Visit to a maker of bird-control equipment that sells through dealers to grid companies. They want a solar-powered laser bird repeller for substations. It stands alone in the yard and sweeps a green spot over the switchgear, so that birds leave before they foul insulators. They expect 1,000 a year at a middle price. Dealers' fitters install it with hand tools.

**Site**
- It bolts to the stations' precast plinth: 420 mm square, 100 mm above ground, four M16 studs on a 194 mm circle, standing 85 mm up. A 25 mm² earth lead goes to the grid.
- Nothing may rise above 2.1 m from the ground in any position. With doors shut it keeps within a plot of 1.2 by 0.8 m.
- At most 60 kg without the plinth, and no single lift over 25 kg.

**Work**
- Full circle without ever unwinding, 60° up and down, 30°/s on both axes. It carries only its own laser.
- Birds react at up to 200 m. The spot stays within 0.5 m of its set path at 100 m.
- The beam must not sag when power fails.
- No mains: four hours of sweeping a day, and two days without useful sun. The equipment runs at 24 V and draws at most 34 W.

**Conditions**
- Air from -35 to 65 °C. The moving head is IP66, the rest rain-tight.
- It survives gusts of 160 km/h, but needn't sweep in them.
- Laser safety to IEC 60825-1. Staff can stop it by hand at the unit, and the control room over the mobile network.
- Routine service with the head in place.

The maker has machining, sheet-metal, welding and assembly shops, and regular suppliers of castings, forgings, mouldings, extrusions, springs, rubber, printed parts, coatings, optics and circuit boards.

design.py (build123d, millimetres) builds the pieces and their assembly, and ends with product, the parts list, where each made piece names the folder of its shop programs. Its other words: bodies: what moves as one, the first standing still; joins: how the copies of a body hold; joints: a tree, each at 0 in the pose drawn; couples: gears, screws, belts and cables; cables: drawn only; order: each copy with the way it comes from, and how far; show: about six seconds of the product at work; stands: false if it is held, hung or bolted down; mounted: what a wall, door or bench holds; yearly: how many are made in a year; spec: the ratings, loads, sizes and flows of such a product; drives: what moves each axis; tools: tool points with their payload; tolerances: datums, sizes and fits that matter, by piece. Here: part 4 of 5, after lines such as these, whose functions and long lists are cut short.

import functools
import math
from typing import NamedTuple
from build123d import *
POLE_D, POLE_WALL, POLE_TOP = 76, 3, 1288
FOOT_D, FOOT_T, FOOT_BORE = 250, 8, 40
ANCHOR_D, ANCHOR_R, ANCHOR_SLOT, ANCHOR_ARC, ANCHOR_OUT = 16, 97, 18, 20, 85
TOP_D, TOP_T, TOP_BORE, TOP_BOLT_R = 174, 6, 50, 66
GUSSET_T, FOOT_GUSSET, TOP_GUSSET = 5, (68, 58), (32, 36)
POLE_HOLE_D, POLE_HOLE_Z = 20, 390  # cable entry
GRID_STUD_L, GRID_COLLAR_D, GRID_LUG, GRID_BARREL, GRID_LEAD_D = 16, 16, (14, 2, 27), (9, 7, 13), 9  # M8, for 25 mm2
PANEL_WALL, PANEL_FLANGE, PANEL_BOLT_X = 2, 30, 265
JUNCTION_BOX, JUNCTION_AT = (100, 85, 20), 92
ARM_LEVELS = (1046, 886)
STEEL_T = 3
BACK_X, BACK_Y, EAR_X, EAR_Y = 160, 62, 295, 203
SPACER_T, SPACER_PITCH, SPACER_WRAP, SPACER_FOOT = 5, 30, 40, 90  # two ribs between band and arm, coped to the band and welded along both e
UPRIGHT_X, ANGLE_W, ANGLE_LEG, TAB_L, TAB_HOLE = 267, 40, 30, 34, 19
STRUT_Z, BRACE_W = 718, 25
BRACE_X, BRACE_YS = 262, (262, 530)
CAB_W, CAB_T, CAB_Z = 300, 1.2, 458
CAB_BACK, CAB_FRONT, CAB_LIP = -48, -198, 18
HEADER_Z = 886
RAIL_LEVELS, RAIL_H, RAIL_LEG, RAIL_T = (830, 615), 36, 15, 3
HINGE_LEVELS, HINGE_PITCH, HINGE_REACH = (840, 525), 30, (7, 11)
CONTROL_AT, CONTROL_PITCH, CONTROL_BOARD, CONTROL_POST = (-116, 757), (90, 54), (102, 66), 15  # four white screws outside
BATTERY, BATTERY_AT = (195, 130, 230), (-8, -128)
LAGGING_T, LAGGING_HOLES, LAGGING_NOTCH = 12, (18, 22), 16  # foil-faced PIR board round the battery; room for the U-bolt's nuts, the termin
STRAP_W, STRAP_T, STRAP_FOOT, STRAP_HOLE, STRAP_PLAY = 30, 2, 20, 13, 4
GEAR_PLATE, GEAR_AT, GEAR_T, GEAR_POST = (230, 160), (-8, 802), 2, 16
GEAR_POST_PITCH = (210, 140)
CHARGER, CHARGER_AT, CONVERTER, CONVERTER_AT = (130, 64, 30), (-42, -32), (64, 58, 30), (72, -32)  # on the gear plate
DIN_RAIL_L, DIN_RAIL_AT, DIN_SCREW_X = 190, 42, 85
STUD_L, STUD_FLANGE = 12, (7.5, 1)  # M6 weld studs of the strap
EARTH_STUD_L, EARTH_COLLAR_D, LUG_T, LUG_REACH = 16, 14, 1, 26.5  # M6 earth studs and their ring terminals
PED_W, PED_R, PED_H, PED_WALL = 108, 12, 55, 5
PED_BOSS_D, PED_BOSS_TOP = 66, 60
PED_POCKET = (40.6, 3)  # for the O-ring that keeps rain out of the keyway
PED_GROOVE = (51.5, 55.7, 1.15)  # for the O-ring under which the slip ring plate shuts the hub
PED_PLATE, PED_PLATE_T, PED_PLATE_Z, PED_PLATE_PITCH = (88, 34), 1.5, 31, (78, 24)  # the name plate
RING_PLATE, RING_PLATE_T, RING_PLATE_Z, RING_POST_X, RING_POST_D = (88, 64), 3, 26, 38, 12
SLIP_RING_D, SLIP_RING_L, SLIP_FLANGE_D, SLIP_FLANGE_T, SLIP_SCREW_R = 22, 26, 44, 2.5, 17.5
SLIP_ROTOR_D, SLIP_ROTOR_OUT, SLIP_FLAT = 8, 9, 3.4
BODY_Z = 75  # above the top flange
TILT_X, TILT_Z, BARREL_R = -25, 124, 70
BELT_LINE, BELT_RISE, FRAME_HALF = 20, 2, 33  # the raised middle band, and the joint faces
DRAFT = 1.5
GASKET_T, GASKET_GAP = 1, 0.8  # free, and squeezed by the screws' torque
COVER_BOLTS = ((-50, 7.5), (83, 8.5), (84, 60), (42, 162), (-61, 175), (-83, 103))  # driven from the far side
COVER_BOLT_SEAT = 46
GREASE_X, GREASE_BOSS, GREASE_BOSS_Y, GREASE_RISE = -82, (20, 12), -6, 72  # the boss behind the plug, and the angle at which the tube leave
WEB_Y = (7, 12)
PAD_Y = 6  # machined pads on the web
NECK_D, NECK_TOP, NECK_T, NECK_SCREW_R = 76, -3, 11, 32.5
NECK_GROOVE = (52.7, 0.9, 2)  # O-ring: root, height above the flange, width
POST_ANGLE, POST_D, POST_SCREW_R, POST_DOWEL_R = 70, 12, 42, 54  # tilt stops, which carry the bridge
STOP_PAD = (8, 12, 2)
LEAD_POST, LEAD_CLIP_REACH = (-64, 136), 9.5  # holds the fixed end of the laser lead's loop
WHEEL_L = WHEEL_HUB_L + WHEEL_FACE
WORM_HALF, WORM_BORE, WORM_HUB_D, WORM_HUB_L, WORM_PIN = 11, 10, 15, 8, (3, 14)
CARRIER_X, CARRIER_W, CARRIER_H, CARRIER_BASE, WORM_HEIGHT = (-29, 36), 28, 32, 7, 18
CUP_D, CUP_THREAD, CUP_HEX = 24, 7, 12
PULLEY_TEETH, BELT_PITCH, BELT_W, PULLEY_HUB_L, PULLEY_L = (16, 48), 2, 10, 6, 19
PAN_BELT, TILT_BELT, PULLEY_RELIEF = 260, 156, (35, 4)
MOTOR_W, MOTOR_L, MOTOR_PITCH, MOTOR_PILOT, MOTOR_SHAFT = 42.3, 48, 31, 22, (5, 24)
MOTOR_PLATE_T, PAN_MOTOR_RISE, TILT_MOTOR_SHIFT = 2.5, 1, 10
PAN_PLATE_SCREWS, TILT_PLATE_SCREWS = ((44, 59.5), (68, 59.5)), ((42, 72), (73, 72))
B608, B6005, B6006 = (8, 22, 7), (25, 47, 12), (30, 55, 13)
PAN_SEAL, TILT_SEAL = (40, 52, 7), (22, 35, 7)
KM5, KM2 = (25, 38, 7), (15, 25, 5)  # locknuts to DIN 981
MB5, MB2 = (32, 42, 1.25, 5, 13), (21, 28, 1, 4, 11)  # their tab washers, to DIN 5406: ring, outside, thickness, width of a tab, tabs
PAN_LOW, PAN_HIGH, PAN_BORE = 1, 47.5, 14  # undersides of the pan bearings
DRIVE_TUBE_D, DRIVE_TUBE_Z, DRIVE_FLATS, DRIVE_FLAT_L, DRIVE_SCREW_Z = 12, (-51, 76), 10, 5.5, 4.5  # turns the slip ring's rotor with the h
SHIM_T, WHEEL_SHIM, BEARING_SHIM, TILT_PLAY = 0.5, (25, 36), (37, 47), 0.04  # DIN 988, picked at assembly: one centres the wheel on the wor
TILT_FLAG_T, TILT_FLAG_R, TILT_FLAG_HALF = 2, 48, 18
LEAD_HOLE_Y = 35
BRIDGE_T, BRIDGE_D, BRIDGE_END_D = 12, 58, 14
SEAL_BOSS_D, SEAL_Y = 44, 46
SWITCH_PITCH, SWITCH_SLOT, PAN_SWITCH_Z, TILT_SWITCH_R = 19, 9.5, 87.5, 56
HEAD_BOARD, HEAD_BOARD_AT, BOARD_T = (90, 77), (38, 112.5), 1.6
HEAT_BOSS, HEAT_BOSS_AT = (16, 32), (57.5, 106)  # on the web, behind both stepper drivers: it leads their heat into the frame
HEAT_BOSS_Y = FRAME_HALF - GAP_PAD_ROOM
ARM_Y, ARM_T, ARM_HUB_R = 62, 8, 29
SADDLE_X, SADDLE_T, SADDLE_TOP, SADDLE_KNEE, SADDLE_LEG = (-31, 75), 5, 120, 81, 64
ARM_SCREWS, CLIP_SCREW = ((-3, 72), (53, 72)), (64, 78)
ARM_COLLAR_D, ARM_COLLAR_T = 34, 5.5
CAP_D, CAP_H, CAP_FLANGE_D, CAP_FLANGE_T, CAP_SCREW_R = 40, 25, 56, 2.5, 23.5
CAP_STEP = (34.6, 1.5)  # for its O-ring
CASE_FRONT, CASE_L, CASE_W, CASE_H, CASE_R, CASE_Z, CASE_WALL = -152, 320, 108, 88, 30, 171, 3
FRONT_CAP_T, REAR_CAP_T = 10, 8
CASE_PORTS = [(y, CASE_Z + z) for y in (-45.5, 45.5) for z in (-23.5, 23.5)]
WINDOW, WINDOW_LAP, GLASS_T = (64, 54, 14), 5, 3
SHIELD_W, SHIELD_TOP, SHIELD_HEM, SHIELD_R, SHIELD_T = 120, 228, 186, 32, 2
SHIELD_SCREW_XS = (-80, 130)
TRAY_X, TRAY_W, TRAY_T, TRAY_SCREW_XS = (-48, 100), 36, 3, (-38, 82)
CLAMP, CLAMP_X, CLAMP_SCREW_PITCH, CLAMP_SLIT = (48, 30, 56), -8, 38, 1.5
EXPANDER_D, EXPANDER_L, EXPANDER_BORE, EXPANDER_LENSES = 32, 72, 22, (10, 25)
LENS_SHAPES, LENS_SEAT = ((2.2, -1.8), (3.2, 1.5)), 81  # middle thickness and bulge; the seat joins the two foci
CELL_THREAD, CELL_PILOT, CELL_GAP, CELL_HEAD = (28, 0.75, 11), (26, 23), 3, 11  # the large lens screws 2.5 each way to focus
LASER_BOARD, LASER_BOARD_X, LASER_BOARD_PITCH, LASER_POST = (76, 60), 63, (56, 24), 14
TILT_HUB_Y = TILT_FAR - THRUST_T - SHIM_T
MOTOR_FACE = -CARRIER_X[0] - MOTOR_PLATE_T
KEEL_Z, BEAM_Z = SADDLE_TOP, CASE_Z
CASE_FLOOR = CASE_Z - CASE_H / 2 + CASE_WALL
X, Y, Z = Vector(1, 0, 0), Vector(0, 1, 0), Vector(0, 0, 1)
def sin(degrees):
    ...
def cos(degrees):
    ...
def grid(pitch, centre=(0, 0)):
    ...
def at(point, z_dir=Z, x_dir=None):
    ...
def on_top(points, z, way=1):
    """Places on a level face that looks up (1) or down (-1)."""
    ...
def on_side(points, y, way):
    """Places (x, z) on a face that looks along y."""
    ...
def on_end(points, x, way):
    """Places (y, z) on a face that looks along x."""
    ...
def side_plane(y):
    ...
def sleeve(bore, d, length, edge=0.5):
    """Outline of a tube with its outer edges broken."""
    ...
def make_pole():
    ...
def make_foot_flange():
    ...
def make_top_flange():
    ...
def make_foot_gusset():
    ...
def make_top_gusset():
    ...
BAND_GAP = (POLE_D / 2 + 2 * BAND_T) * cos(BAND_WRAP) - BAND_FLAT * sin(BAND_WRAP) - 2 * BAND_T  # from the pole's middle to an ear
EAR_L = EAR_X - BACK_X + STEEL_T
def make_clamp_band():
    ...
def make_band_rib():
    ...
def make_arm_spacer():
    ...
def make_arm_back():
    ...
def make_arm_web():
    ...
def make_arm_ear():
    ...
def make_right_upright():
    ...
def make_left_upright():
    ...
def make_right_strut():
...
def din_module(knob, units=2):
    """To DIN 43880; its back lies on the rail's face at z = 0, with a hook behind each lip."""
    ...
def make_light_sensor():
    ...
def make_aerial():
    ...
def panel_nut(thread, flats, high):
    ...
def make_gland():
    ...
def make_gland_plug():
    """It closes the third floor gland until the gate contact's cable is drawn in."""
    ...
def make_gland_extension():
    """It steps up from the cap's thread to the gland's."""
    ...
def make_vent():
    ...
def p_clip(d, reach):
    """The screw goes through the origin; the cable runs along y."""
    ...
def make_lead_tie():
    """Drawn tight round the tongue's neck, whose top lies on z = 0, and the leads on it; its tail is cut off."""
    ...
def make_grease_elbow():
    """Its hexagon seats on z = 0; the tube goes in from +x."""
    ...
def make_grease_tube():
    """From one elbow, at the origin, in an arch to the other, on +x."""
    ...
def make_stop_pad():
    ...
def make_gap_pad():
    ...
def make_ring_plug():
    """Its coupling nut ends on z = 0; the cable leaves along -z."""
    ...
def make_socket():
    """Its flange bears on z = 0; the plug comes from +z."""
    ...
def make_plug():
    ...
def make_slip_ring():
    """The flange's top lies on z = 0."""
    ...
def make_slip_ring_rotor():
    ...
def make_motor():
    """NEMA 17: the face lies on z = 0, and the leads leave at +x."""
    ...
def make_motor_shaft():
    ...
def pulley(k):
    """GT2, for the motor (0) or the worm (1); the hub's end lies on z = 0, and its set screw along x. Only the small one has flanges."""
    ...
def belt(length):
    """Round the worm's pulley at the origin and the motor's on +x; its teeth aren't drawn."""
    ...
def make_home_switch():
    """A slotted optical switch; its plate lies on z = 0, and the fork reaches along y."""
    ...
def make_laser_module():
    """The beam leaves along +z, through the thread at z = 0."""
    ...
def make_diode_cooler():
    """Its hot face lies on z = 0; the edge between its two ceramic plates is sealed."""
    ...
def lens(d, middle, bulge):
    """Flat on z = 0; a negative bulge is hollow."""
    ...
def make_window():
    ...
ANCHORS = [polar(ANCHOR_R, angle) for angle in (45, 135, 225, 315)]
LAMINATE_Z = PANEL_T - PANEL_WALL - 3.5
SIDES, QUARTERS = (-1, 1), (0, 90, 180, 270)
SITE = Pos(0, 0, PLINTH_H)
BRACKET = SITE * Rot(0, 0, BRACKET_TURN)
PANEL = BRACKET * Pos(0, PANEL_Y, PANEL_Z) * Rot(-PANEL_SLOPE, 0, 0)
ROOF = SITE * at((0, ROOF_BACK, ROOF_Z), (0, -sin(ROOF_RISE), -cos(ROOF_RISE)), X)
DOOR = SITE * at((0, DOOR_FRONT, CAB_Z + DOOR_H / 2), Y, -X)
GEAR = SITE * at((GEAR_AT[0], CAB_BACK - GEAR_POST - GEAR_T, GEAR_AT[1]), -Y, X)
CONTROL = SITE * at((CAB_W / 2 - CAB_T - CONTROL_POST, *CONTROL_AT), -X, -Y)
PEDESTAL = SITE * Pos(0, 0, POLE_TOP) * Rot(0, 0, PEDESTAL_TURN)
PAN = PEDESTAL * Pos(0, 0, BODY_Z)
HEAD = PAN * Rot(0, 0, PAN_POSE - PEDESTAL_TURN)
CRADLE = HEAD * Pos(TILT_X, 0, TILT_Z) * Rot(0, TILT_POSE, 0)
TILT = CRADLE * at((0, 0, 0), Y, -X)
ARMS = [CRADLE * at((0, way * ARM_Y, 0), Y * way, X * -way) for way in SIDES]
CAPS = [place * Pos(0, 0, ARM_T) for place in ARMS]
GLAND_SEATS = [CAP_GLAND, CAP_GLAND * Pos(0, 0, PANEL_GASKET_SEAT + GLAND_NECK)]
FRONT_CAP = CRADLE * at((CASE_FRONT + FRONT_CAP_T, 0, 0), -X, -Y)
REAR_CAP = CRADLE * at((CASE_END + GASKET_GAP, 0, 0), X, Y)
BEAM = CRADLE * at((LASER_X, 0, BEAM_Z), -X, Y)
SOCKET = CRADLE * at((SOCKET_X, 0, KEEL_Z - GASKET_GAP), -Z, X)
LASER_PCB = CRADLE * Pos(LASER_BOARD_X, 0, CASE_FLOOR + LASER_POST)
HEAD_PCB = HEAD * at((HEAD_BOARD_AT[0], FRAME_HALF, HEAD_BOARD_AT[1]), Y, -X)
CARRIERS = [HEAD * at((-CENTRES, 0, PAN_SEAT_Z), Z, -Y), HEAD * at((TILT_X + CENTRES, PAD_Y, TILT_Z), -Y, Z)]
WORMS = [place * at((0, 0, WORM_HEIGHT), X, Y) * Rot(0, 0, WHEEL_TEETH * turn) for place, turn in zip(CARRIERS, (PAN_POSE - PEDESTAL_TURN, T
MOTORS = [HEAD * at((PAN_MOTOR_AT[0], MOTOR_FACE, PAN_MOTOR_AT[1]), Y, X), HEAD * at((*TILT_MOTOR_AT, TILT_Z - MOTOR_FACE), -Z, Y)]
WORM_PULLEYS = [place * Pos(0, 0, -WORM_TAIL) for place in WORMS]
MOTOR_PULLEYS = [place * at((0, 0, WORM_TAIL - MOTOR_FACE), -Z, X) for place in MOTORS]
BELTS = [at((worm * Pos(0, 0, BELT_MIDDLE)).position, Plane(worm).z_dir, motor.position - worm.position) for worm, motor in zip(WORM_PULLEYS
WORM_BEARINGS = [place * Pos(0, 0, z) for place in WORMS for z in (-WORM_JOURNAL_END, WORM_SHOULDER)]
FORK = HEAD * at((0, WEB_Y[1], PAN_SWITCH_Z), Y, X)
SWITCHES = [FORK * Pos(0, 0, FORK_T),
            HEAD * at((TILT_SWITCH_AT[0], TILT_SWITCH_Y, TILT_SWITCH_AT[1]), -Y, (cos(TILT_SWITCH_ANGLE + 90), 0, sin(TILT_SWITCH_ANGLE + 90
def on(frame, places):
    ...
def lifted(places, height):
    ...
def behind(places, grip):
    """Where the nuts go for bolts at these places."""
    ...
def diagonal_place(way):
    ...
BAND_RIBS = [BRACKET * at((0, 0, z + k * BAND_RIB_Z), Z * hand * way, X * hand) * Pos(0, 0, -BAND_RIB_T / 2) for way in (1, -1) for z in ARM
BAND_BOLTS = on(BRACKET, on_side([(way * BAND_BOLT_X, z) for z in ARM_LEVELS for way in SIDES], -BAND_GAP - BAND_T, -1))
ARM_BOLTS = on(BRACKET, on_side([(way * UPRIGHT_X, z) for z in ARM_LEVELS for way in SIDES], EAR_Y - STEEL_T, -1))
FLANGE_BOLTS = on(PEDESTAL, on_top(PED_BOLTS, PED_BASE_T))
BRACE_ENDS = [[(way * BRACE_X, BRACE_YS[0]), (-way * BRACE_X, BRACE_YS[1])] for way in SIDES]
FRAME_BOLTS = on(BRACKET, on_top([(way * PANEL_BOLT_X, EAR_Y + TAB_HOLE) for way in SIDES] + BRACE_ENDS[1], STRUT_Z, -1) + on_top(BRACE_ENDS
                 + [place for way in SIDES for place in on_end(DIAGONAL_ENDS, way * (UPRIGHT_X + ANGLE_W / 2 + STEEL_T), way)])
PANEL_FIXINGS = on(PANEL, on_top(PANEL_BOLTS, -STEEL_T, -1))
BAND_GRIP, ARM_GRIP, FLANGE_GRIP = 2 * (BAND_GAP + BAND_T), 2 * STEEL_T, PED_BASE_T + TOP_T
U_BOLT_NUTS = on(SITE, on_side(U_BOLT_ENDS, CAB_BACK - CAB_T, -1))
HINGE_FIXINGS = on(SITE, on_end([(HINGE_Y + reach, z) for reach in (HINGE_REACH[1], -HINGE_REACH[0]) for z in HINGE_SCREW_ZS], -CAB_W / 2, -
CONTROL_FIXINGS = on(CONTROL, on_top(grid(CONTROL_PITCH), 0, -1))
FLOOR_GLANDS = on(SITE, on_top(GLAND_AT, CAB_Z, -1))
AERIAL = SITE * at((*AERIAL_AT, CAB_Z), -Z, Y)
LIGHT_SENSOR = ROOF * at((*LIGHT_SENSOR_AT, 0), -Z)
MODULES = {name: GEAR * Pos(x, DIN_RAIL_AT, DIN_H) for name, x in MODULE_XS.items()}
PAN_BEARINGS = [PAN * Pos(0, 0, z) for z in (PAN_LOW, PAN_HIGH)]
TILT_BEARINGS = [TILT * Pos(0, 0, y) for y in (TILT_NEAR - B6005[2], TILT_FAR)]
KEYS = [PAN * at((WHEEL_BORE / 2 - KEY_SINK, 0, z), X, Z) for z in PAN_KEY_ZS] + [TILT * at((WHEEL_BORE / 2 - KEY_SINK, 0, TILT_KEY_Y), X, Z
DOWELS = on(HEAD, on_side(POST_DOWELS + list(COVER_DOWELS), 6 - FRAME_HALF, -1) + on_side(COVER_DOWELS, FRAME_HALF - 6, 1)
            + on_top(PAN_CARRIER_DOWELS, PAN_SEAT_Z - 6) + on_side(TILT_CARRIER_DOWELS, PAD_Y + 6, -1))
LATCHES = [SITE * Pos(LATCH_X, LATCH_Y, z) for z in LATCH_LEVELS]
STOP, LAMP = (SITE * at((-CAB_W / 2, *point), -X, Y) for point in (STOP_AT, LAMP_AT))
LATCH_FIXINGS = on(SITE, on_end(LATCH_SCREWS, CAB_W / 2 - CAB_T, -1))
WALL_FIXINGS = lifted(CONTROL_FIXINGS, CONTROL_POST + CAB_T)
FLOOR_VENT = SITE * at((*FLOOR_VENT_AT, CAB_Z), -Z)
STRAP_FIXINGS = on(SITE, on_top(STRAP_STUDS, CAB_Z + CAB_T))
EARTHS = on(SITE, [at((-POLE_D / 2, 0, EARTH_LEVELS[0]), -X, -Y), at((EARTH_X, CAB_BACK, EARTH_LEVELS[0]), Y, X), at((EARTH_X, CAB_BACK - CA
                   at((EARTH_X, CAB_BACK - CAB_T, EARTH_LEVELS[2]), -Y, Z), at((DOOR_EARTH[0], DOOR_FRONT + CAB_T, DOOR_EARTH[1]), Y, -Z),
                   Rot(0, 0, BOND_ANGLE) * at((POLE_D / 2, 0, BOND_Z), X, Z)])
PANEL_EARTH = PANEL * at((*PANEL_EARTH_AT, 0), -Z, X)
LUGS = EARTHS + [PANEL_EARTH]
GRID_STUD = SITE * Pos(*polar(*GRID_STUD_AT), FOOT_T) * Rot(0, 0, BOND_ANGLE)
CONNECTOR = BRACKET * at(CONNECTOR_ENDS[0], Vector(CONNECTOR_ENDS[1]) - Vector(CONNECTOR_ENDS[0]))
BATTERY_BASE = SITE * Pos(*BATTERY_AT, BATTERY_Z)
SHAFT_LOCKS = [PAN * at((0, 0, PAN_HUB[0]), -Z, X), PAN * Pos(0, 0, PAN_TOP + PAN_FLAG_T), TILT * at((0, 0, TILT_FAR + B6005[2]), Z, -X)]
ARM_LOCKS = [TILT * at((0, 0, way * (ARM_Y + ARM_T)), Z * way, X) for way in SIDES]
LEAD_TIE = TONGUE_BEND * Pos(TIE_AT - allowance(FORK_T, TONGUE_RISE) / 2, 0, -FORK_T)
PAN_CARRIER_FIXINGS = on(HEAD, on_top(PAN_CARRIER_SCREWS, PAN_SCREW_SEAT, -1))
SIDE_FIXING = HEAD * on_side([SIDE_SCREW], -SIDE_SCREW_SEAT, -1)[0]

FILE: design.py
TRAY_FIXINGS = on(CRADLE, on_top(TRAY_SCREWS, KEEL_Z, -1))
SEALED = LATCH_FIXINGS + WALL_FIXINGS + PAN_CARRIER_FIXINGS + [SIDE_FIXING] + TRAY_FIXINGS
RING_PLUG = PEDESTAL * Pos(0, 0, SLIP_FLANGE_Z - SLIP_RING_L - 2)
DRIVE_TUBE = HEAD * Pos(0, 0, DRIVE_TUBE_Z[0])
CLIP = ARMS[0] * at((*CLIP_SCREW, ARM_T), Z, (cos(CLIP_ANGLE), sin(CLIP_ANGLE), 0))
LEAD_CLIP = HEAD * at((LEAD_POST[0], FRAME_HALF, LEAD_POST[1]), Y, -X)
LEAD_SEALS = [TILT * at((0, 0, -BUNG_Y), -Z), TILT * at((TILT_SEAL[0] / 2 + 3 - BUNG_L, 0, LEAD_HOLE_Y), X)]
ELBOWS = [HEAD * at((x, WEB_Y[1], z), Y, (-way * cos(GREASE_RISE), 0, sin(GREASE_RISE))) for (x, z), way in zip(GREASE_PORTS, SIDES)]
# On the drafted flank of each post, where the flag's edge arrives
POST_FLANK = HEAD * at((TILT_X, -FRAME_HALF, TILT_Z), (cos(POST_ANGLE + 90), 0, sin(POST_ANGLE + 90)), (cos(POST_ANGLE), 0, sin(POST_ANGLE))) * Pos(0, 0, POST_D / 2) * Rot(DRAFT, 0, 0)
STOP_PADS = [POST_FLANK * Pos(way * (POST_SCREW_R + STOP_PAD[0] / 2), FRAME_HALF + TILT_FLAG_Y + TILT_FLAG_T / 2, 0) for way in SIDES]

if __name__ == "__main__":
    assembly = Compound(children=[
        # pole
        SITE * make_plinth(),  # Plinth-1
        *[SITE * Pos(x, y, ANCHOR_OUT) * make_anchor_stud() for x, y in ANCHORS],  # Anchor stud
        *[SITE * Pos(x, y, FOOT_T) * washer(16) for x, y in ANCHORS],  # Anchor washer
        *[SITE * Pos(x, y, FOOT_T + WASHERS[16][2]) * nut(16) for x, y in ANCHORS],  # Anchor nut
        SITE * make_foot_flange(),  # Foot flange-1
        SITE * Pos(0, 0, FOOT_T) * make_pole(),  # Pole-1
        PEDESTAL * Pos(0, 0, -TOP_T) * make_top_flange(),  # Top flange-1
        *[SITE * Rot(0, 0, a) * at((POLE_D / 2, GUSSET_T / 2, FOOT_T), -Y, X) * make_foot_gusset() for a in QUARTERS],  # Foot gusset
        *[SITE * Rot(0, 0, a) * at((POLE_D / 2, -GUSSET_T / 2, POLE_TOP - TOP_T), Y, X) * make_top_gusset() for a in QUARTERS],  # Top gusset
        SITE * Pos(0, 0, POLE_HOLE_Z) * make_grommet(),  # Grommet-1
        GRID_STUD * weld_stud(8, GRID_STUD_L, GRID_COLLAR_D),  # Grid stud-1
        GRID_STUD * Pos(0, 0, STUD_FLANGE[1]) * make_grid_terminal(),  # Grid terminal-1
        GRID_STUD * Pos(0, 0, STUD_FLANGE[1] + GRID_LUG[1]) * insert_nut(8),  # Grid nut-1
        # panel and bracket
        *[BRACKET * at((0, way * BAND_GAP, z), Y * way, X) * make_clamp_band() for way in (1, -1) for z in ARM_LEVELS],  # Clamp band
        *[place * make_band_rib() for place in BAND_RIBS],  # Band rib
        *[BRACKET * Pos(0, 0, z + (way * SPACER_PITCH - SPACER_T) / 2) * make_arm_spacer() for z in ARM_LEVELS for way in SIDES],  # Arm spacer
        *[BRACKET * at((0, BACK_Y, z), Y, X) * make_arm_back() for z in ARM_LEVELS],  # Arm back
        *[BRACKET * at((way * BACK_X, (BACK_Y + EAR_Y) / 2, z), X * -way, Y) * make_arm_web() for z in ARM_LEVELS for way in SIDES],  # Arm web
        *[BRACKET * at((way * (EAR_X - EAR_L / 2), EAR_Y, z), -Y, X * way) * make_arm_ear() for z in ARM_LEVELS for way in SIDES],  # Arm ear
        *[place * washer(10) for place in BAND_BOLTS + behind(BAND_BOLTS, BAND_GRIP)],  # Band washer
        *[place * hex_bolt(10, 35) for place in lifted(BAND_BOLTS, WASHERS[10][2])],  # Band bolt
        *[place * insert_nut(10) for place in behind(BAND_BOLTS, BAND_GRIP + WASHERS[10][2])],  # Band nut
        BRACKET * at((-UPRIGHT_X, EAR_Y, STRUT_Z + STEEL_T), Y, -X) * make_left_upright(),  # Left upright-1
        BRACKET * at((UPRIGHT_X, EAR_Y, STRUT_Z + STEEL_T), Y, -X) * make_right_upright(),  # Right upright-1
        BRACKET * Pos(-UPRIGHT_X, EAR_Y, STRUT_Z) * make_left_strut(),  # Left strut-1
        BRACKET * Pos(UPRIGHT_X, EAR_Y, STRUT_Z) * make_right_strut(),  # Right strut-1
        *[diagonal_place(way) * make_diagonal() for way in SIDES],  # Diagonal
        *[BRACKET * at((0, sum(BRACE_YS) / 2, STRUT_Z + way * STEEL_T), Z, Vector(b) - Vector(a)) * make_cross_brace() for way, (a, b) in zip(SIDES, BRACE_ENDS)],  # Cross brace
        *[place * washer(8) for place in ARM_BOLTS + behind(ARM_BOLTS, ARM_GRIP)],  # Arm washer
        *[place * hex_bolt(8, 20) for place in lifted(ARM_BOLTS, WASHERS[8][2])],  # Arm bolt
        *[place * insert_nut(8) for place in behind(ARM_BOLTS, ARM_GRIP + WASHERS[8][2])],  # Arm nut
        *[place * hex_bolt(6, 16) for place in FRAME_BOLTS + PANEL_FIXINGS],  # Bracket bolt
        *[place * insert_nut(6) for place in behind(FRAME_BOLTS, 2 * STEEL_T) + behind(PANEL_FIXINGS, STEEL_T + PANEL_WALL)],  # Bracket nut
        PANEL * make_panel_frame(),  # Panel frame-1
        PANEL * make_panel_glass(),  # Panel glass-1
        PANEL * make_panel_cells(),  # Panel cells-1
        PANEL * Pos(0, 0, LAMINATE_Z - JUNCTION_BOX[2]) * make_junction_box(),  # Junction box-1
        CONNECTOR * make_panel_connector(),  # Panel connector-1
        behind([PANEL_EARTH], PANEL_WALL)[0] * hex_bolt(6, 16),  # Bond bolt-1
        PANEL_EARTH * turned(ring(6.4, 11, 0, STUD_FLANGE[1])),  # Bond washer-1
        # cabinet
        SITE * at((0, CAB_BACK, CAB_Z), -Y, X) * make_cabinet_shell(),  # Cabinet shell-1
        SITE * Pos(0, CAB_MIDDLE, CAB_Z) * make_cabinet_floor(),  # Cabinet floor-1
        SITE * at((0, CAB_FRONT + 2 * CAB_T, HEADER_Z), -Y, X) * make_door_header(),  # Door header-1
        ROOF * make_cabinet_roof(),  # Cabinet roof-1
        *[SITE * at((0, CAB_BACK, z), Y, X) * make_cabinet_rail() for z in RAIL_LEVELS],  # Cabinet rail
        *[SITE * Pos(0, 0, z) * make_u_bolt() for z in RAIL_LEVELS],  # U-bolt
        *[place * seal_ring(8) for place in U_BOLT_NUTS],  # U-bolt seal ring
        *[place * seal_lip(8) for place in U_BOLT_NUTS],  # U-bolt seal lip
        *[place * nut(8) for place in lifted(U_BOLT_NUTS, SEAL_T)],  # U-bolt nut
        DOOR * make_door(),  # Door-1
        DOOR * make_door_seal(),  # Door seal-1
        *[SITE * Pos(HINGE_X, HINGE_Y, z) * make_hinge_leaf() for z in HINGE_LEVELS],  # Hinge leaf
        *[SITE * Pos(HINGE_X, HINGE_Y, z) * make_door_leaf() for z in HINGE_LEVELS],  # Door leaf
        *[place * make_blind_nut() for place in behind(HINGE_FIXINGS[:4], CAB_T)],  # Blind clinch nut
        *[place * make_clinch_nut() for place in behind(HINGE_FIXINGS[4:], CAB_T) + on(GEAR, on_top(GEAR_NUTS, -GEAR_T, -1)) + behind(TRAY_FIXINGS, CASE_FLOOR + TRAY_T - KEEL_Z)],  # Clinch nut
        *[place * seal_ring(4) for place in SEALED],  # Screw seal ring
        *[place * seal_lip(4) for place in SEALED],  # Screw seal lip
        *[place * button_screw(4, 8) for place in lifted(HINGE_FIXINGS, HINGE_T)],  # Hinge screw
        *[place * make_latch_body() for place in LATCHES],  # Latch body
        *[place * make_latch_lever() for place in LATCHES],  # Latch lever
        *[place * make_latch_keeper() for place in LATCHES],  # Latch keeper
        *[SITE * place * button_screw(3, 6) for place in on_end(KEEPER_SCREWS, CAB_W / 2 - CAB_T, -1)],  # Keeper screw
        *[place * button_screw(4, 8) for place in lifted(LATCH_FIXINGS, SEAL_T)],  # Latch screw
        *[place * make_gland() for place in FLOOR_GLANDS],  # Floor gland
        *[place * panel_nut(16, 22, 5) for place in behind(FLOOR_GLANDS, CAB_T)],  # Gland nut
        FLOOR_GLANDS[2] * make_gland_plug(),  # Gland plug-1
        AERIAL * make_aerial(),  # Aerial-1
        behind([AERIAL], CAB_T)[0] * panel_nut(6.35, 8, 2),  # Aerial nut-1
        LIGHT_SENSOR * make_panel_gasket(*SENSOR_GASKET),  # Sensor gasket-1
        LIGHT_SENSOR * Pos(0, 0, PANEL_GASKET_SEAT) * make_light_sensor(),  # Light sensor-1
        behind([LIGHT_SENSOR], CAB_T)[0] * panel_nut(12, 15, 2.5),  # Sensor nut-1
        STOP * make_stop_button(),  # Stop button-1
        STOP * make_panel_gasket(*STOP_GASKET),  # Stop button gasket-1
        STOP * make_stop_head(),  # Stop button head-1
        STOP * Pos(0, 0, SOLD_PANEL - CAB_T) * make_stop_nut(),  # Stop button nut-1
        STOP * make_stop_contacts(),  # Stop button contacts-1
        LAMP * make_emission_lamp(),  # Emission lamp-1
        LAMP * make_panel_gasket(*LAMP_GASKET),  # Lamp gasket-1
        LAMP * make_lamp_lens(),  # Lamp lens-1
        LAMP * Pos(0, 0, SOLD_PANEL - CAB_T) * make_lamp_nut(),  # Lamp nut-1
        SITE * Pos(*BATTERY_AT, CAB_Z + CAB_T) * make_battery_mat(),  # Battery mat-1
        BATTERY_BASE * make_battery(),  # Battery-1
        *[BATTERY_BASE * place * make_terminal_boot() for place in on_top(BATTERY_POSTS, BATTERY[2])],  # Terminal boot
        BATTERY_BASE * Pos(0, 0, -LAGGING_T) * make_lagging_base(),  # Lagging base-1
        BATTERY_BASE * Pos(0, 0, BATTERY[2]) * make_lagging_lid(),  # Lagging lid-1
        BATTERY_BASE * at((0, LAGGED[1] / 2, 0), -Y, X) * make_lagging_back(),  # Lagging back-1
        BATTERY_BASE * at((0, -BATTERY[1] / 2, 0), -Y, X) * make_lagging_front(),  # Lagging front-1
        *[BATTERY_BASE * at((way * BATTERY[0] / 2, 0, 0), X * way, Y * way) * make_lagging_end() for way in SIDES],  # Lagging end
        SITE * at((*BATTERY_AT, CAB_Z + CAB_T + STRAP_H), -Z, X) * make_battery_strap(),  # Battery strap-1
        *[place * weld_stud(6, STUD_L, STUD_FLANGE[0]) for place in STRAP_FIXINGS],  # Strap stud
        *[place * washer(6) for place in lifted(STRAP_FIXINGS, STRAP_T)],  # Strap washer
        *[place * insert_nut(6) for place in lifted(STRAP_FIXINGS, STRAP_T + WASHERS[6][2])],  # Strap nut
        *[place * weld_stud(6, EARTH_STUD_L, EARTH_COLLAR_D) for place in EARTHS],  # Earth stud
        *[place * make_ring_terminal() for place in lifted(LUGS, STUD_FLANGE[1])],  # Earth terminal
        *[place * washer(6) for place in lifted(LUGS, STUD_FLANGE[1] + LUG_T)],  # Earth washer
        *[place * make_spring_washer() for place in lifted(LUGS, STUD_FLANGE[1] + LUG_T + WASHERS[6][2])],  # Earth spring washer
        *[place * insert_nut(6) for place in lifted(LUGS, STUD_FLANGE[1] + LUG_T + WASHERS[6][2] + SPRING_WASHER[2])],  # Earth nut
        SITE * at((CAB_W / 2, *CONTROL_AT), X, Y) * make_rating_plate(),  # Rating plate-1
        FLOOR_VENT * make_vent(),  # Vent-3
        behind([FLOOR_VENT], CAB_T)[0] * panel_nut(6, 10, 3),  # Vent nut-1
        *[SITE * place * make_blind_standoff() for place in on_side(GEAR_POSTS, CAB_BACK, -1)],  # Gear post
        GEAR * Pos(0, 0, -GEAR_T) * make_gear_plate(),  # Gear plate-1
        *[GEAR * place * button_screw(4, 8) for place in on_top(grid(GEAR_POST_PITCH), 0)],  # Gear plate screw
        GEAR * Pos(*CHARGER_AT) * eared_box(CHARGER),  # Charge controller-1
        GEAR * Pos(*CONVERTER_AT) * eared_box(CONVERTER),  # Converter-1
        GEAR * Pos(0, DIN_RAIL_AT) * make_din_rail(),  # DIN rail-1
        *[GEAR * place * button_screw(4, 6) for place in on_top(CHARGER_SCREWS + CONVERTER_SCREWS, 2) + on_top(DIN_SCREWS, 1)],  # Gear screw
        MODULES["Breaker"] * din_module((-33, 33, -9, -3), 4),  # Breaker-1
        MODULES["Surge protector"] * din_module((-17, 17, -20, 20)),  # Surge protector-1
        MODULES["Key switch"] * din_module((-1.5, 1.5, -10, 10)),  # Key switch-1
        MODULES["Modem"] * din_module((-8, 8, 6, 18)),  # Modem-1
        CONTROL * make_control_board(),  # Control board-1
        *[place * make_control_standoff() for place in CONTROL_FIXINGS],  # Control standoff
        *[place * make_nylon_screw() for place in behind(CONTROL_FIXINGS, BOARD_T) + lifted(WALL_FIXINGS, SEAL_T)],  # Nylon screw
        # pedestal and pan axis
        PEDESTAL * make_pedestal(),  # Pedestal-1
        *[place * washer(8) for place in FLANGE_BOLTS + behind(FLANGE_BOLTS, FLANGE_GRIP)],  # Flange washer
        *[place * hex_bolt(8, 30) for place in lifted(FLANGE_BOLTS, WASHERS[8][2])],  # Flange bolt
        *[place * insert_nut(8) for place in behind(FLANGE_BOLTS, FLANGE_GRIP + WASHERS[8][2])],  # Flange nut
        PEDESTAL * at((0, PED_PLATE_Y, PED_PLATE_Z), -Y, X) * make_pedestal_plate(),  # Pedestal plate-1
        *[PEDESTAL * place * button_screw(3, 6) for place in on_side(PED_PLATE_SCREWS, -PED_W / 2, -1)],  # Pedestal plate screw
        PEDESTAL * Pos(0, 0, SLIP_RING_Z) * make_slip_ring_plate(),  # Slip ring plate-1
        *[PEDESTAL * place * button_screw(4, 10) for place in on_top(RING_POSTS, SLIP_RING_Z, -1)],  # Ring plate screw
        PEDESTAL * Pos(0, 0, SLIP_RING_Z - (GASKET_T + GASKET_GAP) / 2) * make_ring_gasket(),  # Ring gasket-1
        PEDESTAL * Pos(0, 0, SLIP_FLANGE_Z) * make_slip_ring(),  # Slip ring-1
        HEAD * Pos(0, 0, SLIP_FLANGE_Z - BODY_Z) * make_slip_ring_rotor(),  # Slip ring rotor-1
        *[PEDESTAL * place * button_screw(3, 6) for place in on_top(SLIP_SCREWS, SLIP_FLANGE_Z - SLIP_FLANGE_T, -1)],  # Slip ring screw
        DRIVE_TUBE * make_drive_tube(),  # Drive tube-1
        DRIVE_TUBE * at((SLIP_FLAT + 3, 0, DRIVE_SCREW_Z), X) * set_screw(3, 3),  # Drive tube screw-1
        FORK * make_drive_fork(),  # Drive fork-1
        LEAD_TIE * make_lead_tie(),  # Lead tie-1
        PEDESTAL * Pos(0, 0, RING_PLATE_Z + PED_GROOVE[2] / 2) * o_ring("Pedestal"),  # Pedestal O-ring-1
        PEDESTAL * Pos(0, 0, PED_BOSS_TOP - PED_POCKET[1] + 0.4 * O_RINGS["Hub"][1]) * o_ring("Hub"),  # Hub O-ring-1
        RING_PLUG * make_ring_plug(),  # Head plug-1
        PAN * make_pan_shaft(),  # Pan shaft-1
        *[place * make_key() for place in KEYS],  # Key
        *[place * inner_ring(B6006) for place in PAN_BEARINGS],  # Pan bearing inner ring
        *[place * outer_ring(B6006) for place in PAN_BEARINGS],  # Pan bearing outer ring
        PAN * Pos(0, 0, PAN_LOW + B6006[2]) * make_worm_wheel(),  # Worm wheel-1
        PAN * Pos(0, 0, PAN_LOW + B6006[2] + WHEEL_L) * make_wheel_spacer(),  # Wheel spacer-1
        PAN * Pos(0, 0, PAN_TOP) * make_pan_flag(),  # Pan flag-1
        *[place * lock_washer(KM5, MB5) for place in SHAFT_LOCKS],  # Shaft lock washer
        *[place * locknut(KM5, MB5) for place in lifted(SHAFT_LOCKS, MB5[2])],  # Shaft locknut
        # head
        HEAD * make_frame(),  # Frame-1
        HEAD * Pos(0, 0, NECK_TOP - NECK_T) * make_neck_ring(),  # Neck ring-1
        HEAD * Pos(0, 0, NECK_TOP + NECK_GROOVE[1] + NECK_GROOVE[2] / 2) * o_ring("Neck"),  # Neck O-ring-1
        HEAD * Pos(0, 0, NECK_TOP - NECK_T) * lip_seal(PAN_SEAL),  # Pan seal-1
        *[HEAD * place * cap_screw(4, 12) for place in on_top(NECK_SCREWS, NECK_TOP - NECK_T + 5, -1)],  # Neck screw
        *[place * make_worm_carrier() for place in CARRIERS],  # Worm carrier
        *[place * make_worm() for place in WORMS],  # Worm
        *[place * make_worm_shaft() for place in WORMS],  # Worm shaft
        *[place * at((-WORM_PIN[1] / 2, 0, WORM_PIN_Z), X, Z) * make_spring_pin() for place in WORMS],  # Worm pin
        *[place * inner_ring(B608) for place in WORM_BEARINGS],  # Worm bearing inner ring
        *[place * outer_ring(B608) for place in WORM_BEARINGS],  # Worm bearing outer ring
        *[place * at((WORM_JOURNAL_END, 0, WORM_HEIGHT), X, Y) * make_preload_cup() for place in CARRIERS],  # Preload cup
        *[place * cap_screw(4, 16) for place in lifted(PAN_CARRIER_FIXINGS, SEAL_T)],  # Pan carrier screw
        *[HEAD * place * cap_screw(4, 12) for place in on_side(TILT_CARRIER_SCREWS, WEB_Y[1], 1)],  # Tilt carrier screw
        *[place * pulley(1) for place in WORM_PULLEYS],  # Worm pulley
        *[place * at((WORM_FLAT + 5, 0, PULLEY_HUB_L / 2), X) * set_screw(4, 5) for place in WORM_PULLEYS],  # Worm pulley screw
        *[place * make_motor() for place in MOTORS],  # Stepper motor
        *[place * make_motor_shaft() for place in MOTORS],  # Motor shaft
        *[place * pulley(0) for place in MOTOR_PULLEYS],  # Motor pulley
        *[place * at((MOTOR_SHAFT[0] / 2 + 4.5, 0, PULLEY_HUB_L / 2), X) * set_screw(3, 5) for place in MOTOR_PULLEYS],  # Motor pulley screw

        *[motor * place * button_screw(3, 6) for motor in MOTORS for place in on_top(MOTOR_SCREWS, MOTOR_PLATE_T)],  # Motor screw
        MOTORS[0] * at((0, 0, MOTOR_PLATE_T), -Z, X) * make_pan_motor_plate(),  # Pan motor plate-1
        HEAD * at((*TILT_MOTOR_AT, TILT_Z - MOTOR_FACE), -Z, X) * make_tilt_motor_bracket(),  # Tilt motor bracket-1
        *[HEAD * place * button_screw(4, 8) for place in on_side(PAN_PLATE_SCREWS, MOTOR_FACE + MOTOR_PLATE_T, 1) + on_side(TILT_PLATE_SCREWS, PAD_Y - MOTOR_PLATE_T, -1)],  # Motor plate screw
        BELTS[0] * belt(PAN_BELT),  # Pan belt-1
        BELTS[1] * belt(TILT_BELT),  # Tilt belt-1
        *[place * make_home_switch() for place in SWITCHES],  # Home switch
        *[place * Pos(way * SWITCH_PITCH / 2, 0, SWITCH_PLATE_T) * button_screw(3, 8) for place in SWITCHES for way in SIDES],  # Switch screw
        *[place * make_stop_pad() for place in STOP_PADS],  # Stop pad
        *[place * make_grease_elbow() for place in ELBOWS],  # Grease elbow
        HEAD * at((GREASE_X, WEB_Y[1] + ELBOW_HEIGHT, TILT_Z), -Y, X) * make_grease_tube(),  # Grease tube-1
        LEAD_CLIP * p_clip(LEAD_D, LEAD_CLIP_REACH),  # Lead clip-1
        LEAD_CLIP * Pos(0, 0, 2 * CLIP_T) * button_screw(4, 10),  # Lead clip screw-1
        HEAD * at((HEAT_BOSS_AT[0], HEAT_BOSS_Y, HEAT_BOSS_AT[1]), Y, X) * make_gap_pad(),  # Gap pad-1
        HEAD_PCB * make_head_board(),  # Head board-1
        *[HEAD_PCB * place * button_screw(3, 6) for place in on_top(HEAD_BOARD_HOLES, BOARD_T)],  # Head board screw
        *[place * make_dowel() for place in DOWELS],  # Dowel
        HEAD * at((TILT_X, -FRAME_HALF - BRIDGE_T, TILT_Z), Y, (cos(POST_ANGLE), 0, sin(POST_ANGLE))) * make_bearing_bridge(),  # Bearing bridge-1
        HEAD * at((TILT_X, -FRAME_HALF - BRIDGE_SEAT, TILT_Z), Y) * turned(ring(*BEARING_SHIM, 0, SHIM_T)),  # Bearing shim-1
        *[HEAD * place * cap_screw(5, 20) for place in on_side(POST_SCREWS, -FRAME_HALF - BRIDGE_T, -1)],  # Bridge screw
        *[HEAD * side_plane(way * (FRAME_HALF + GASKET_GAP / 2) + GASKET_T / 2).location * make_body_gasket() for way in SIDES],  # Body gasket
        HEAD * make_near_cover(),  # Near cover-1
        HEAD * make_far_cover(),  # Far cover-1
        *[HEAD * at((TILT_X, way * (SEAL_Y + TILT_SEAL[2]), TILT_Z), Y * -way) * lip_seal(TILT_SEAL) for way in SIDES],  # Tilt seal
        *[HEAD * place * cap_screw(4, 90) for place in on_side(COVER_BOLTS, COVER_BOLT_SEAT, 1)],  # Cover bolt
        SIDE_FIXING * Pos(0, 0, SEAL_T) * cap_screw(4, 25),  # Side screw-1
        HEAD * VENT_SPOTS[0] * make_vent(),  # Vent-1
        HEAD * VENT_SPOTS[1] * seal_ring(6),  # Plug seal ring-1
        HEAD * VENT_SPOTS[1] * seal_lip(6),  # Plug seal lip-1
        HEAD * VENT_SPOTS[1] * Pos(0, 0, SEAL_T) * button_screw(6, 8),  # Grease plug-1
        # tilt axis and cradle
        TILT * make_tilt_shaft(),  # Tilt shaft-1
        *[place * inner_ring(B6005) for place in TILT_BEARINGS],  # Tilt bearing inner ring
        *[place * outer_ring(B6005) for place in TILT_BEARINGS],  # Tilt bearing outer ring
        TILT * Pos(0, 0, TILT_FLAG_Y) * make_tilt_flag(),  # Tilt flag-1
        TILT * at((0, 0, TILT_HUB_Y), -Z, X) * make_worm_wheel(),  # Worm wheel-2
        TILT * Pos(0, 0, TILT_HUB_Y) * turned(ring(*WHEEL_SHIM, 0, SHIM_T)),  # Wheel shim-1
        TILT * Pos(0, 0, TILT_HUB_Y + SHIM_T) * make_thrust_collar(),  # Thrust collar-1
        *[place * turned(sleeve(LEAD_D, BUNG_D, BUNG_L, 1)) for place in LEAD_SEALS],  # Lead seal
        TILT * Pos(0, 0, BUNG_Y) * turned(sleeve(0, BUNG_D, BUNG_L, 1)),  # Shaft bung-1
        *[place * make_arm_collar() for place in lifted(ARMS, -ARM_COLLAR_T)],  # Arm collar
        ARMS[0] * make_near_arm(),  # Near arm-1
        ARMS[1] * make_far_arm(),  # Far arm-1
        *[place * lock_washer(KM2, MB2) for place in ARM_LOCKS],  # Arm lock washer
        *[place * locknut(KM2, MB2) for place in lifted(ARM_LOCKS, MB2[2])],  # Arm locknut
        *[place * o_ring("Cap") for place in lifted(CAPS, CAP_STEP[1] / 2)],  # Cap O-ring
        CAPS[0] * make_gland_cap(),  # Gland cap-1
        CAPS[1] * make_hub_cap(),  # Hub cap-1
        *[cap * place * button_screw(3, 8) for cap in CAPS for place in on_top(CAP_SCREWS, CAP_FLANGE_T)],  # Cap screw
        GLAND_SEATS[0] * make_panel_gasket(*EXTENSION_GASKET),  # Extension gasket-1
        GLAND_SEATS[1] * make_panel_gasket(*GLAND_GASKET),  # Gland gasket-1
        GLAND_SEATS[0] * Pos(0, 0, PANEL_GASKET_SEAT) * make_gland_extension(),  # Gland extension-1
        GLAND_SEATS[1] * Pos(0, 0, PANEL_GASKET_SEAT) * make_gland(),  # Hub gland-1
        CLIP * p_clip(CABLE_D, CLIP_REACH),  # Cable clip-1
        CLIP * Pos(0, 0, 2 * CLIP_T) * button_screw(4, 10),  # Clip screw-1
        CRADLE * at((0, 0, SADDLE_TOP), -Z, X) * make_saddle(),  # Saddle-1
        *[CRADLE * place * button_screw(5, 10) for way in SIDES for place in on_side(ARM_SCREWS, way * (ARM_Y + ARM_T - ARM_RECESS[1]), way)],  # Arm screw
        *[CRADLE * place * button_screw(6, 16) for place in on_top(FOOT_SCREWS, SADDLE_TOP - SADDLE_T, -1)],  # Foot screw
        # laser housing
        CRADLE * make_laser_housing(),  # Laser housing-1
        FRONT_CAP * make_front_cap(),  # Front cap-1
        FRONT_CAP * Pos(0, 0, GLASS_DEPTH - GLASS_T) * make_window(),  # Window-1
        REAR_CAP * make_rear_cap(),  # Rear cap-1
        REAR_CAP * Pos(0, CASE_Z, REAR_CAP_T) * make_vent(),  # Vent-2
        *[cap * Pos(0, 0, -(GASKET_T + GASKET_GAP) / 2) * make_cap_gasket() for cap in (FRONT_CAP, REAR_CAP)],  # Cap gasket
        *[cap * place * cap_screw(4, 16) for cap in (FRONT_CAP, REAR_CAP) for place in on_top(CASE_PORTS, PORT_SEAT)],  # End cap screw
        CRADLE * make_sunshield(),  # Sunshield-1
        *[CRADLE * Pos(x, 0, CASE_TOP) * turned(ring(4.3, 8, 0, SHIELD_TOP - SHIELD_T - CASE_TOP)) for x in SHIELD_SCREW_XS],  # Shield spacer
        *[CRADLE * Pos(x, 0, SHIELD_TOP) * button_screw(4, 20) for x in SHIELD_SCREW_XS],  # Shield screw
        SOCKET * Pos(0, 0, -GASKET_GAP) * make_socket_gasket(),  # Socket gasket-1
        SOCKET * make_socket(),  # Laser socket-1
        behind([SOCKET], CASE_FLOOR - KEEL_Z + GASKET_GAP)[0] * panel_nut(16, 19, 2.5),  # Socket nut-1
        SOCKET * make_plug(),  # Laser plug-1
        CRADLE * Pos(0, 0, CASE_FLOOR) * make_optics_tray(),  # Optics tray-1
        *[place * button_screw(4, 16) for place in lifted(TRAY_FIXINGS, SEAL_T)],  # Tray screw
        CRADLE * Pos(CLAMP_X, 0, CASE_FLOOR + TRAY_T) * make_diode_cooler(),  # Diode cooler-1
        CRADLE * Pos(CLAMP_X, 0, CLAMP_Z) * make_laser_clamp(),  # Laser clamp-1
        *[CRADLE * at((CLAMP_X + x, y, CASE_FLOOR), -Z) * countersunk_screw(3, 16) for x, y in CLAMP_SCREWS],  # Clamp screw
        *[CRADLE * at((CLAMP_X + x, -CLAMP[1] / 2, CLAMP_Z + z), -Y) * cap_screw(4, 25) for x, z in PINCH_SCREWS],  # Pinch screw
        BEAM * make_laser_module(),  # Laser module-1
        BEAM * make_expander_tube(),  # Expander tube-1
        BEAM * at((0, 0, LENS_T - EXPANDER_SPIGOT), -Z) * lens(EXPANDER_LENSES[0], *LENS_SHAPES[0]),  # Diverging lens-1
        BEAM * Pos(0, 0, CELL_Z) * make_lens_cell(),  # Lens cell-1
        BEAM * at((0, -lens_cell_profile()[2][0] - 3, CELL_SCREW_Z), -Y) * set_screw(3, 3),  # Cell screw-1
        BEAM * Pos(0, 0, LENS_SEAT) * lens(EXPANDER_LENSES[1], *LENS_SHAPES[1]),  # Collimating lens-1
        *[CRADLE * place * standoff(3, LASER_POST) for place in on_top(LASER_BOARD_POSTS, CASE_FLOOR)],  # Board post
        LASER_PCB * make_laser_board(),  # Laser board-1
        *[LASER_PCB * place * button_screw(3, 6) for place in on_top(grid(LASER_BOARD_PITCH), BOARD_T)],  # Laser board screw
    ])


# ======================================================================== Product

WHITE, GREY, BLACK, GALVANISED = "#d8d9cf paint", "#c6cdc9 paint", "black plastic", "zinc steel"
STEEL, STRONG, SHEET, CAST, BAR, PLATE = "mild steel S235", "structural steel S355", "steel DC01", "aluminium A356", "aluminium 6061-T6", "aluminium 5052-H32"


def many(name, last, first=1):
    return [f"{name}-{k}" for k in range(first, last + 1)]


def spot(frame, *point):
    return [round(v, 3) for v in (frame * Pos(*point)).position]


def toward(frame, vector):
    return [round(v, 6) for v in (frame * Pos(vector)).position - frame.position]


def thread(male, d, pitch, start, end):
    return {"male": male, "d": d, "pitch": pitch, "from": list(start), "to": list(end)}


def along_z(male, d, pitch, z0, z1, points=((0, 0),)):
    return [thread(male, d, pitch, (x, y, z0), (x, y, z1)) for x, y in points]


def made(material, finish, *names, **more):
    return {name: {"folder": name.lower().replace(" ", "_"), "material": material, "finish": finish, **more} for name in names}


def standard(size, *names, finish="stainless steel"):
    return {name: {"bought": size, "finish": finish} for name in names}


def locked(size, *names):
    return standard(f"{size} with thread lock", *names)


def unit(name, material, finish, grams, threads=None):
    return {"bought": name, "material": material, "finish": finish, "grams": grams} | ({"threads": threads} if threads else {})


def bonded_seal(name, d):
    bore, _, outside = SEALS[d]
    sold_as = f"bonded seal M{d}, {bore} x {outside} x {SEAL_T}, nitrile, 400 bar"
    return {f"{name} seal ring": unit(sold_as, "zinc steel", GALVANISED, d * d / 125), f"{name} seal lip": unit(sold_as, "rubber", "black rubber", d / 200)}


def seals(name, last, first=1):
    return many(f"{name} seal ring", last, first) + many(f"{name} seal lip", last, first)


def put(names, frame=SITE, *moves):
    """A step of the order: the moves lead from the copies' place outward, in that frame."""
    step = {"put": [names] if isinstance(names, str) else names}
    if len(moves) == 1:
        return step | {"from": toward(frame, moves[0].normalized()), "travel": moves[0].length}
    return step | ({"path": [toward(frame, move) for move in moves]} if moves else {})


def each(names, places, travel):
    """Fasteners that come in along their own axes."""
    return [put(name, place, Z * travel) for name, place in zip(names, places)]


def group(name, *steps):
    return {"group": name, "steps": list(steps)}


def earthed(k, *moves):
    return [put(f"Earth {part}-{k}", SITE, Plane(LUGS[k - 1]).z_dir * 18, *moves) for part in ("terminal", "washer", "spring washer", "nut")]


def bearing(name, k):
    return [f"{name} bearing inner ring-{k}", f"{name} bearing outer ring-{k}"]


def bolted(name, frame, way, travel, sides):
    """Four bolts with a washer at each end, and their nuts; each is brought in from its open side."""
    return [put(copy, frame, way * lift, side * 90) for k, side in enumerate(sides, 1)
            for copy, lift in ((f"{name} washer-{k}", 2), (f"{name} bolt-{k}", travel), (f"{name} washer-{k + 4}", -20), (f"{name} nut-{k}", -20))]


def cradle_arm(k, arm, cap, bung):
    """One end of the tilt shaft, once its cover is on."""
    place = CAPS[k - 1]
    return [*[put(copy, place, Z * 25) for copy in (f"Arm collar-{k}", arm, f"Arm lock washer-{k}", f"Arm locknut-{k}", bung, f"Cap O-ring-{k}", cap)], put(many("Cap screw", 3 * k, 3 * k - 2), place, Z * 12)]


def cable(d, *runs, finish="black rubber"):
    """Each run is a body, a frame and points in that frame."""
    points = [(body, Vector(spot(frame, *point))) for body, frame, *run in runs for point in run]
    steps = [(b - a).normalized() for (_, a), (_, b) in zip(points, points[1:])]
    ways = [(a + b).normalized() for a, b in zip(steps[:1] + steps, steps + steps[-1:])]
    return {"d": d, "finish": finish, "through": [[body, list(point), [round(v, 4) for v in way]] for (body, point), way in zip(points, ways)]}


def hinge(name, on, moves, frame, **more):
    return {"name": name, "type": "hinge", "on": on, "moves": moves, "at": spot(frame, 0, 0, 0), "axis": toward(frame, Z)} | more


def ribbed_band(k):
    return group(f"band {k}", put(f"Clamp band-{k}"), put(many("Band rib", 4 * k, 4 * k - 3), BRACKET, Y * (30 if k <= 2 else -30)))


def bracket_arm(k):
    return group(f"arm {k}", put(f"Arm back-{k}"), put(many("Arm spacer", 2 * k, 2 * k - 1), BRACKET, Y * -10), put(f"@band {k}", BRACKET, Y * -20),
                 put(many("Arm web", 2 * k, 2 * k - 1), BRACKET, Y * 20), put(many("Arm ear", 2 * k, 2 * k - 1), BRACKET, Y * 20))


def drive_groups(k):
    """The worm in its carrier and the motor on its plate, for pan (1) or tilt (2)."""
    worm, motor, plate = WORMS[k - 1], MOTORS[k - 1], ("Pan motor plate-1", "Tilt motor bracket-1")[k - 1]
    wheel = lambda name, place: group(f"{name} {k}", put(f"{name}-{k}"), put(f"{name} screw-{k}", place, X * 8))
    return [group(f"worm {k}", put(f"Worm shaft-{k}"), put(f"Worm-{k}", worm, Z * 42), put(f"Worm pin-{k}", worm, X * 18),
                  put(bearing("Worm", 2 * k - 1), worm, Z * -32), put(bearing("Worm", 2 * k), worm, Z * 10)),
            wheel("Worm pulley", WORM_PULLEYS[k - 1]), wheel("Motor pulley", MOTOR_PULLEYS[k - 1]),
            group(f"carrier {k}", put(f"Worm carrier-{k}"), put(f"@worm {k}", worm, Z * 90), put(f"Preload cup-{k}", worm, Z * 12), put(f"@Worm pulley {k}", worm, Z * -22)),
            group(f"motor {k}", put([f"Stepper motor-{k}", f"Motor shaft-{k}"]), put(plate, motor, Z * 28), put(many("Motor screw", 4 * k, 4 * k - 3), motor, Z * 10),
                  put(f"@Motor pulley {k}", motor, Z * 24))]


PANEL_UNIT, MOTOR_UNIT = "framed solar panel 18 V 80 W, 900 x 560 x 30", "NEMA stepper motor 17, 42 x 48, D shaft 5, 0.55 N m, 2 A"
HINGE_UNIT, LATCH_UNIT = "cabinet stop hinge 44, stops at 110 degrees", "side-mounted cabinet latch with lock and detent"
SLIP_UNIT, PAN_BEARING_UNIT = "capsule slip ring 22 mm, 12 ways, 2 A, stator potted to IP67 with an M12 plug", "deep groove ball bearing 6006-2RS, 30 x 55 x 13"
STOP_UNIT, LAMP_UNIT = "emergency stop button 22 mm, 40 mm head, twist release, 2 NC, IP65", "panel indicator lamp 16 mm, LED, 24 V DC, red, IP65"
WORM_SET = "module 1, 60 to 1, 39 centres, 20 N m at 300 rpm"  # a matched set, run in synthetic grease for -40 C

PIECES = {
    **made(STEEL, WHITE, "Pole", "Foot flange", "Top flange", "Foot gusset", "Top gusset", "Saddle"),
    **made(STRONG, WHITE, "Clamp band", "Band rib", "Arm spacer", "Arm back", "Arm web", "Arm ear"),
    **made(STRONG, GALVANISED, "Left upright", "Right upright", "Left strut", "Right strut"),
    **made(STEEL, GALVANISED, "Diagonal", "Cross brace"),
    **made(SHEET, GREY, "Cabinet shell", "Cabinet floor", "Door header", "Cabinet roof", "Door"),
    **made(STRONG, GREY, "Cabinet rail"),
    **made(SHEET, GALVANISED, "Gear plate", "Slip ring plate", "Pan motor plate", "Tilt motor bracket", "Pan flag", "Tilt flag", "Drive fork"),
    **made(SHEET, "black paint", "Battery strap"),
    **made(CAST, WHITE, "Pedestal", "Frame", "Near cover", "Far cover"),
    **made(PLATE, WHITE, "Pedestal plate", "Near arm", "Far arm", "Front cap", "Rear cap"),
    **made(PLATE, "aluminium", "Bearing bridge", "Optics tray", "Rating plate"),
    **made(BAR, WHITE, "Neck ring", "Hub cap", "Gland cap"),
    **made(BAR, "aluminium", "Laser clamp"),
    **made(BAR, "aluminium", "Worm carrier", threads=[thread(False, CUP_D, 1, (CARRIER_X[1], 0, WORM_HEIGHT), (CARRIER_X[1] - CUP_THREAD, 0, WORM_HEIGHT))]),
    **made(BAR, "black anodised aluminium", "Expander tube", threads=along_z(False, *CELL_THREAD[:2], EXPANDER_L, EXPANDER_L - CELL_THREAD[2])),
    **made(BAR, "black anodised aluminium", "Lens cell", threads=along_z(True, *CELL_THREAD[:2], -CELL_THREAD[2], -1.6)),
    **made("aluminium 6063-T6", WHITE, "Laser housing", "Sunshield"),
    **made("stainless steel 303", "stainless steel", "Pan shaft", "Tilt shaft", "Worm shaft", "Arm collar"),
    **made("stainless steel 304", "stainless steel", "Drive tube"),
    **made("free-cutting steel 11SMnPb30", "steel", "Wheel spacer", "Thrust collar"),
    **made("free-cutting steel 11SMnPb30", "steel", "Preload cup", threads=along_z(True, CUP_D, 1, cup_profile()[3][1], cup_profile()[6][1])),
    **made("silicone", "grey rubber", "Body gasket", "Cap gasket", "Ring gasket"), **made("silicone", "black rubber", "Socket gasket"),
    **made("foam", "aluminium", "Lagging base", "Lagging lid", "Lagging back", "Lagging front", "Lagging end"),
    **made("FR4", "green", "Head board", "Control board", "Laser board"),
    **standard(f"ROD M16x{ANCHOR_L}", "Anchor stud", finish="black zinc flake"), **standard("ISO7089 M16", "Anchor washer"), **standard("ISO4032 M16", "Anchor nut"),
    **standard("ISO4017 M10x35", "Band bolt"), **standard("ISO7089 M10", "Band washer"), **standard("ISO7040 M10", "Band nut"),
    **standard("ISO4017 M8x20", "Arm bolt"), **standard("ISO4017 M8x30", "Flange bolt"),
    **standard("ISO7089 M8", "Arm washer", "Flange washer"), **standard("ISO7040 M8", "Arm nut", "Flange nut", "Grid nut"), **locked("ISO4032 M8", "U-bolt nut"),
    **standard("ISO4017 M6x16", "Bracket bolt", "Bond bolt"), **standard("ISO7089 M6", "Strap washer", "Earth washer"), **standard("ISO7040 M6", "Bracket nut", "Strap nut", "Earth nut"), **standard("ISO4035 M6", "Vent nut"),
    **locked("ISO7380 M3x6", "Pedestal plate screw", "Slip ring screw", "Motor screw", "Head board screw", "Laser board screw", "Keeper screw"), **locked("ISO7380 M3x8", "Switch screw", "Cap screw"),
    **locked("ISO7380 M4x6", "Gear screw"), **locked("ISO7380 M4x8", "Latch screw", "Hinge screw", "Gear plate screw", "Motor plate screw"),
    **locked("ISO7380 M4x10", "Ring plate screw", "Clip screw", "Lead clip screw"), **locked("ISO7380 M4x16", "Tray screw"), **locked("ISO7380 M4x20", "Shield screw"),
    **locked("ISO7380 M5x10", "Arm screw"), **locked("ISO7380 M6x16", "Foot screw"), **standard("ISO7380 M6x8", "Grease plug", finish=WHITE),
    **locked("ISO4762 M4x12", "Neck screw", "Tilt carrier screw"), **locked("ISO4762 M4x16", "Pan carrier screw", "End cap screw"),
    **locked("ISO4762 M4x25", "Side screw", "Pinch screw"), **locked("ISO4762 M4x90", "Cover bolt"), **locked("ISO4762 M5x20", "Bridge screw"),
    **locked("ISO10642 M3x16", "Clamp screw"), **locked("ISO4026 M3x3", "Drive tube screw", "Cell screw"), **locked("ISO4026 M3x5", "Motor pulley screw"), **locked("ISO4026 M4x5", "Worm pulley screw"),
    **standard("ISO2338 4x12", "Dowel"), **standard("CLINCH M4", "Clinch nut"), **standard(f"STANDOFF M3x{LASER_POST}", "Board post"),
    **{f"{name} O-ring": {"bought": f"ORING {bore}x{cord}", "finish": "black rubber"} for name, (bore, cord) in O_RINGS.items()},
    **bonded_seal("Screw", 4), **bonded_seal("Plug", 6), **bonded_seal("U-bolt", 8),
    "Strap stud": unit("weld stud M6 x 12, ISO 13918 PT, steel 4.8, copper plated", STEEL, "copper plated steel", 2.3, along_z(True, 6, 1, 2, STUD_L)),
    "Earth stud": unit("earthing weld stud M6 x 16 with a 14 mm contact collar, stainless A2", "stainless steel 304", "stainless steel", 4, along_z(True, 6, 1, 2, EARTH_STUD_L)),
    "Earth spring washer": unit("spring lock washer M6, DIN 127 B, 6.1 x 11.8 x 1.6", "stainless steel 304", "stainless steel", 0.9),
    **standard("BEARING 608", "Worm bearing inner ring", "Worm bearing outer ring", finish="steel"),
    **standard("BEARING 6005", "Tilt bearing inner ring", "Tilt bearing outer ring", finish="steel"),
    "Blind clinch nut": unit("blind self-clinching nut M4, closed end", "stainless steel 303", "stainless steel", 2, along_z(False, 4, 0.7, -0.9, 8)),
    "Gear post": unit(f"blind self-clinching standoff M4 x {GEAR_POST}, closed end", "stainless steel 303", "stainless steel", 4, along_z(False, 4, 0.7, GEAR_POST, GEAR_POST - 10)),
    "Earth terminal": unit("insulated cable lug for an M6 stud, 4 to 6 mm2", "copper", "tin", 2),
    "Grid stud": unit("earthing weld stud M8 x 16 with a 16 mm contact collar, stainless A2", "stainless steel 304", "stainless steel", 7, along_z(True, 8, 1.25, 2, GRID_STUD_L)),
    "Grid terminal": unit("bare ring terminal 25 mm2, M8", "copper", "tin", 6.6),
    "Bond washer": unit("serrated lock washer DIN 6798 A 6.4, which bites through the frame's anodising", "stainless steel 304", "stainless steel", 0.4),
    "Panel connector": unit("inline DC plug and socket, 2 poles, IP67, 10 A", "PA6", BLACK, 14),
    "Head plug": unit("M12 cable socket, field-wired, 5 poles, IP67, 4 A", "PA6", BLACK, 18, along_z(False, 12, 1, 0, 2 - RING_SPIGOT)),
    "Worm": unit(f"worm, hardened and ground, bore 10, {WORM_SET}", "case-hardening steel 16MnCr5", "ground steel", 35),
    "Worm wheel": unit(f"throated bronze worm wheel, bore 30 with keyway, {WORM_SET}", "phosphor bronze", "bronze", 245),
    "Worm pin": unit("slotted spring pin ISO 8752 3 x 14, heavy duty, 6.32 kN", "spring steel", "blackened steel", 0.5),
    "Gap pad": unit("self-adhesive thermal gap pad 15 x 30 x 1.5, insulating, 6 W/mK, 40 Shore 00", "silicone", "grey rubber", 2),
    "Stop pad": unit("self-adhesive polyurethane bumper 8 x 12 x 2, 90 Shore A", "TPU", "black rubber", 0.2),
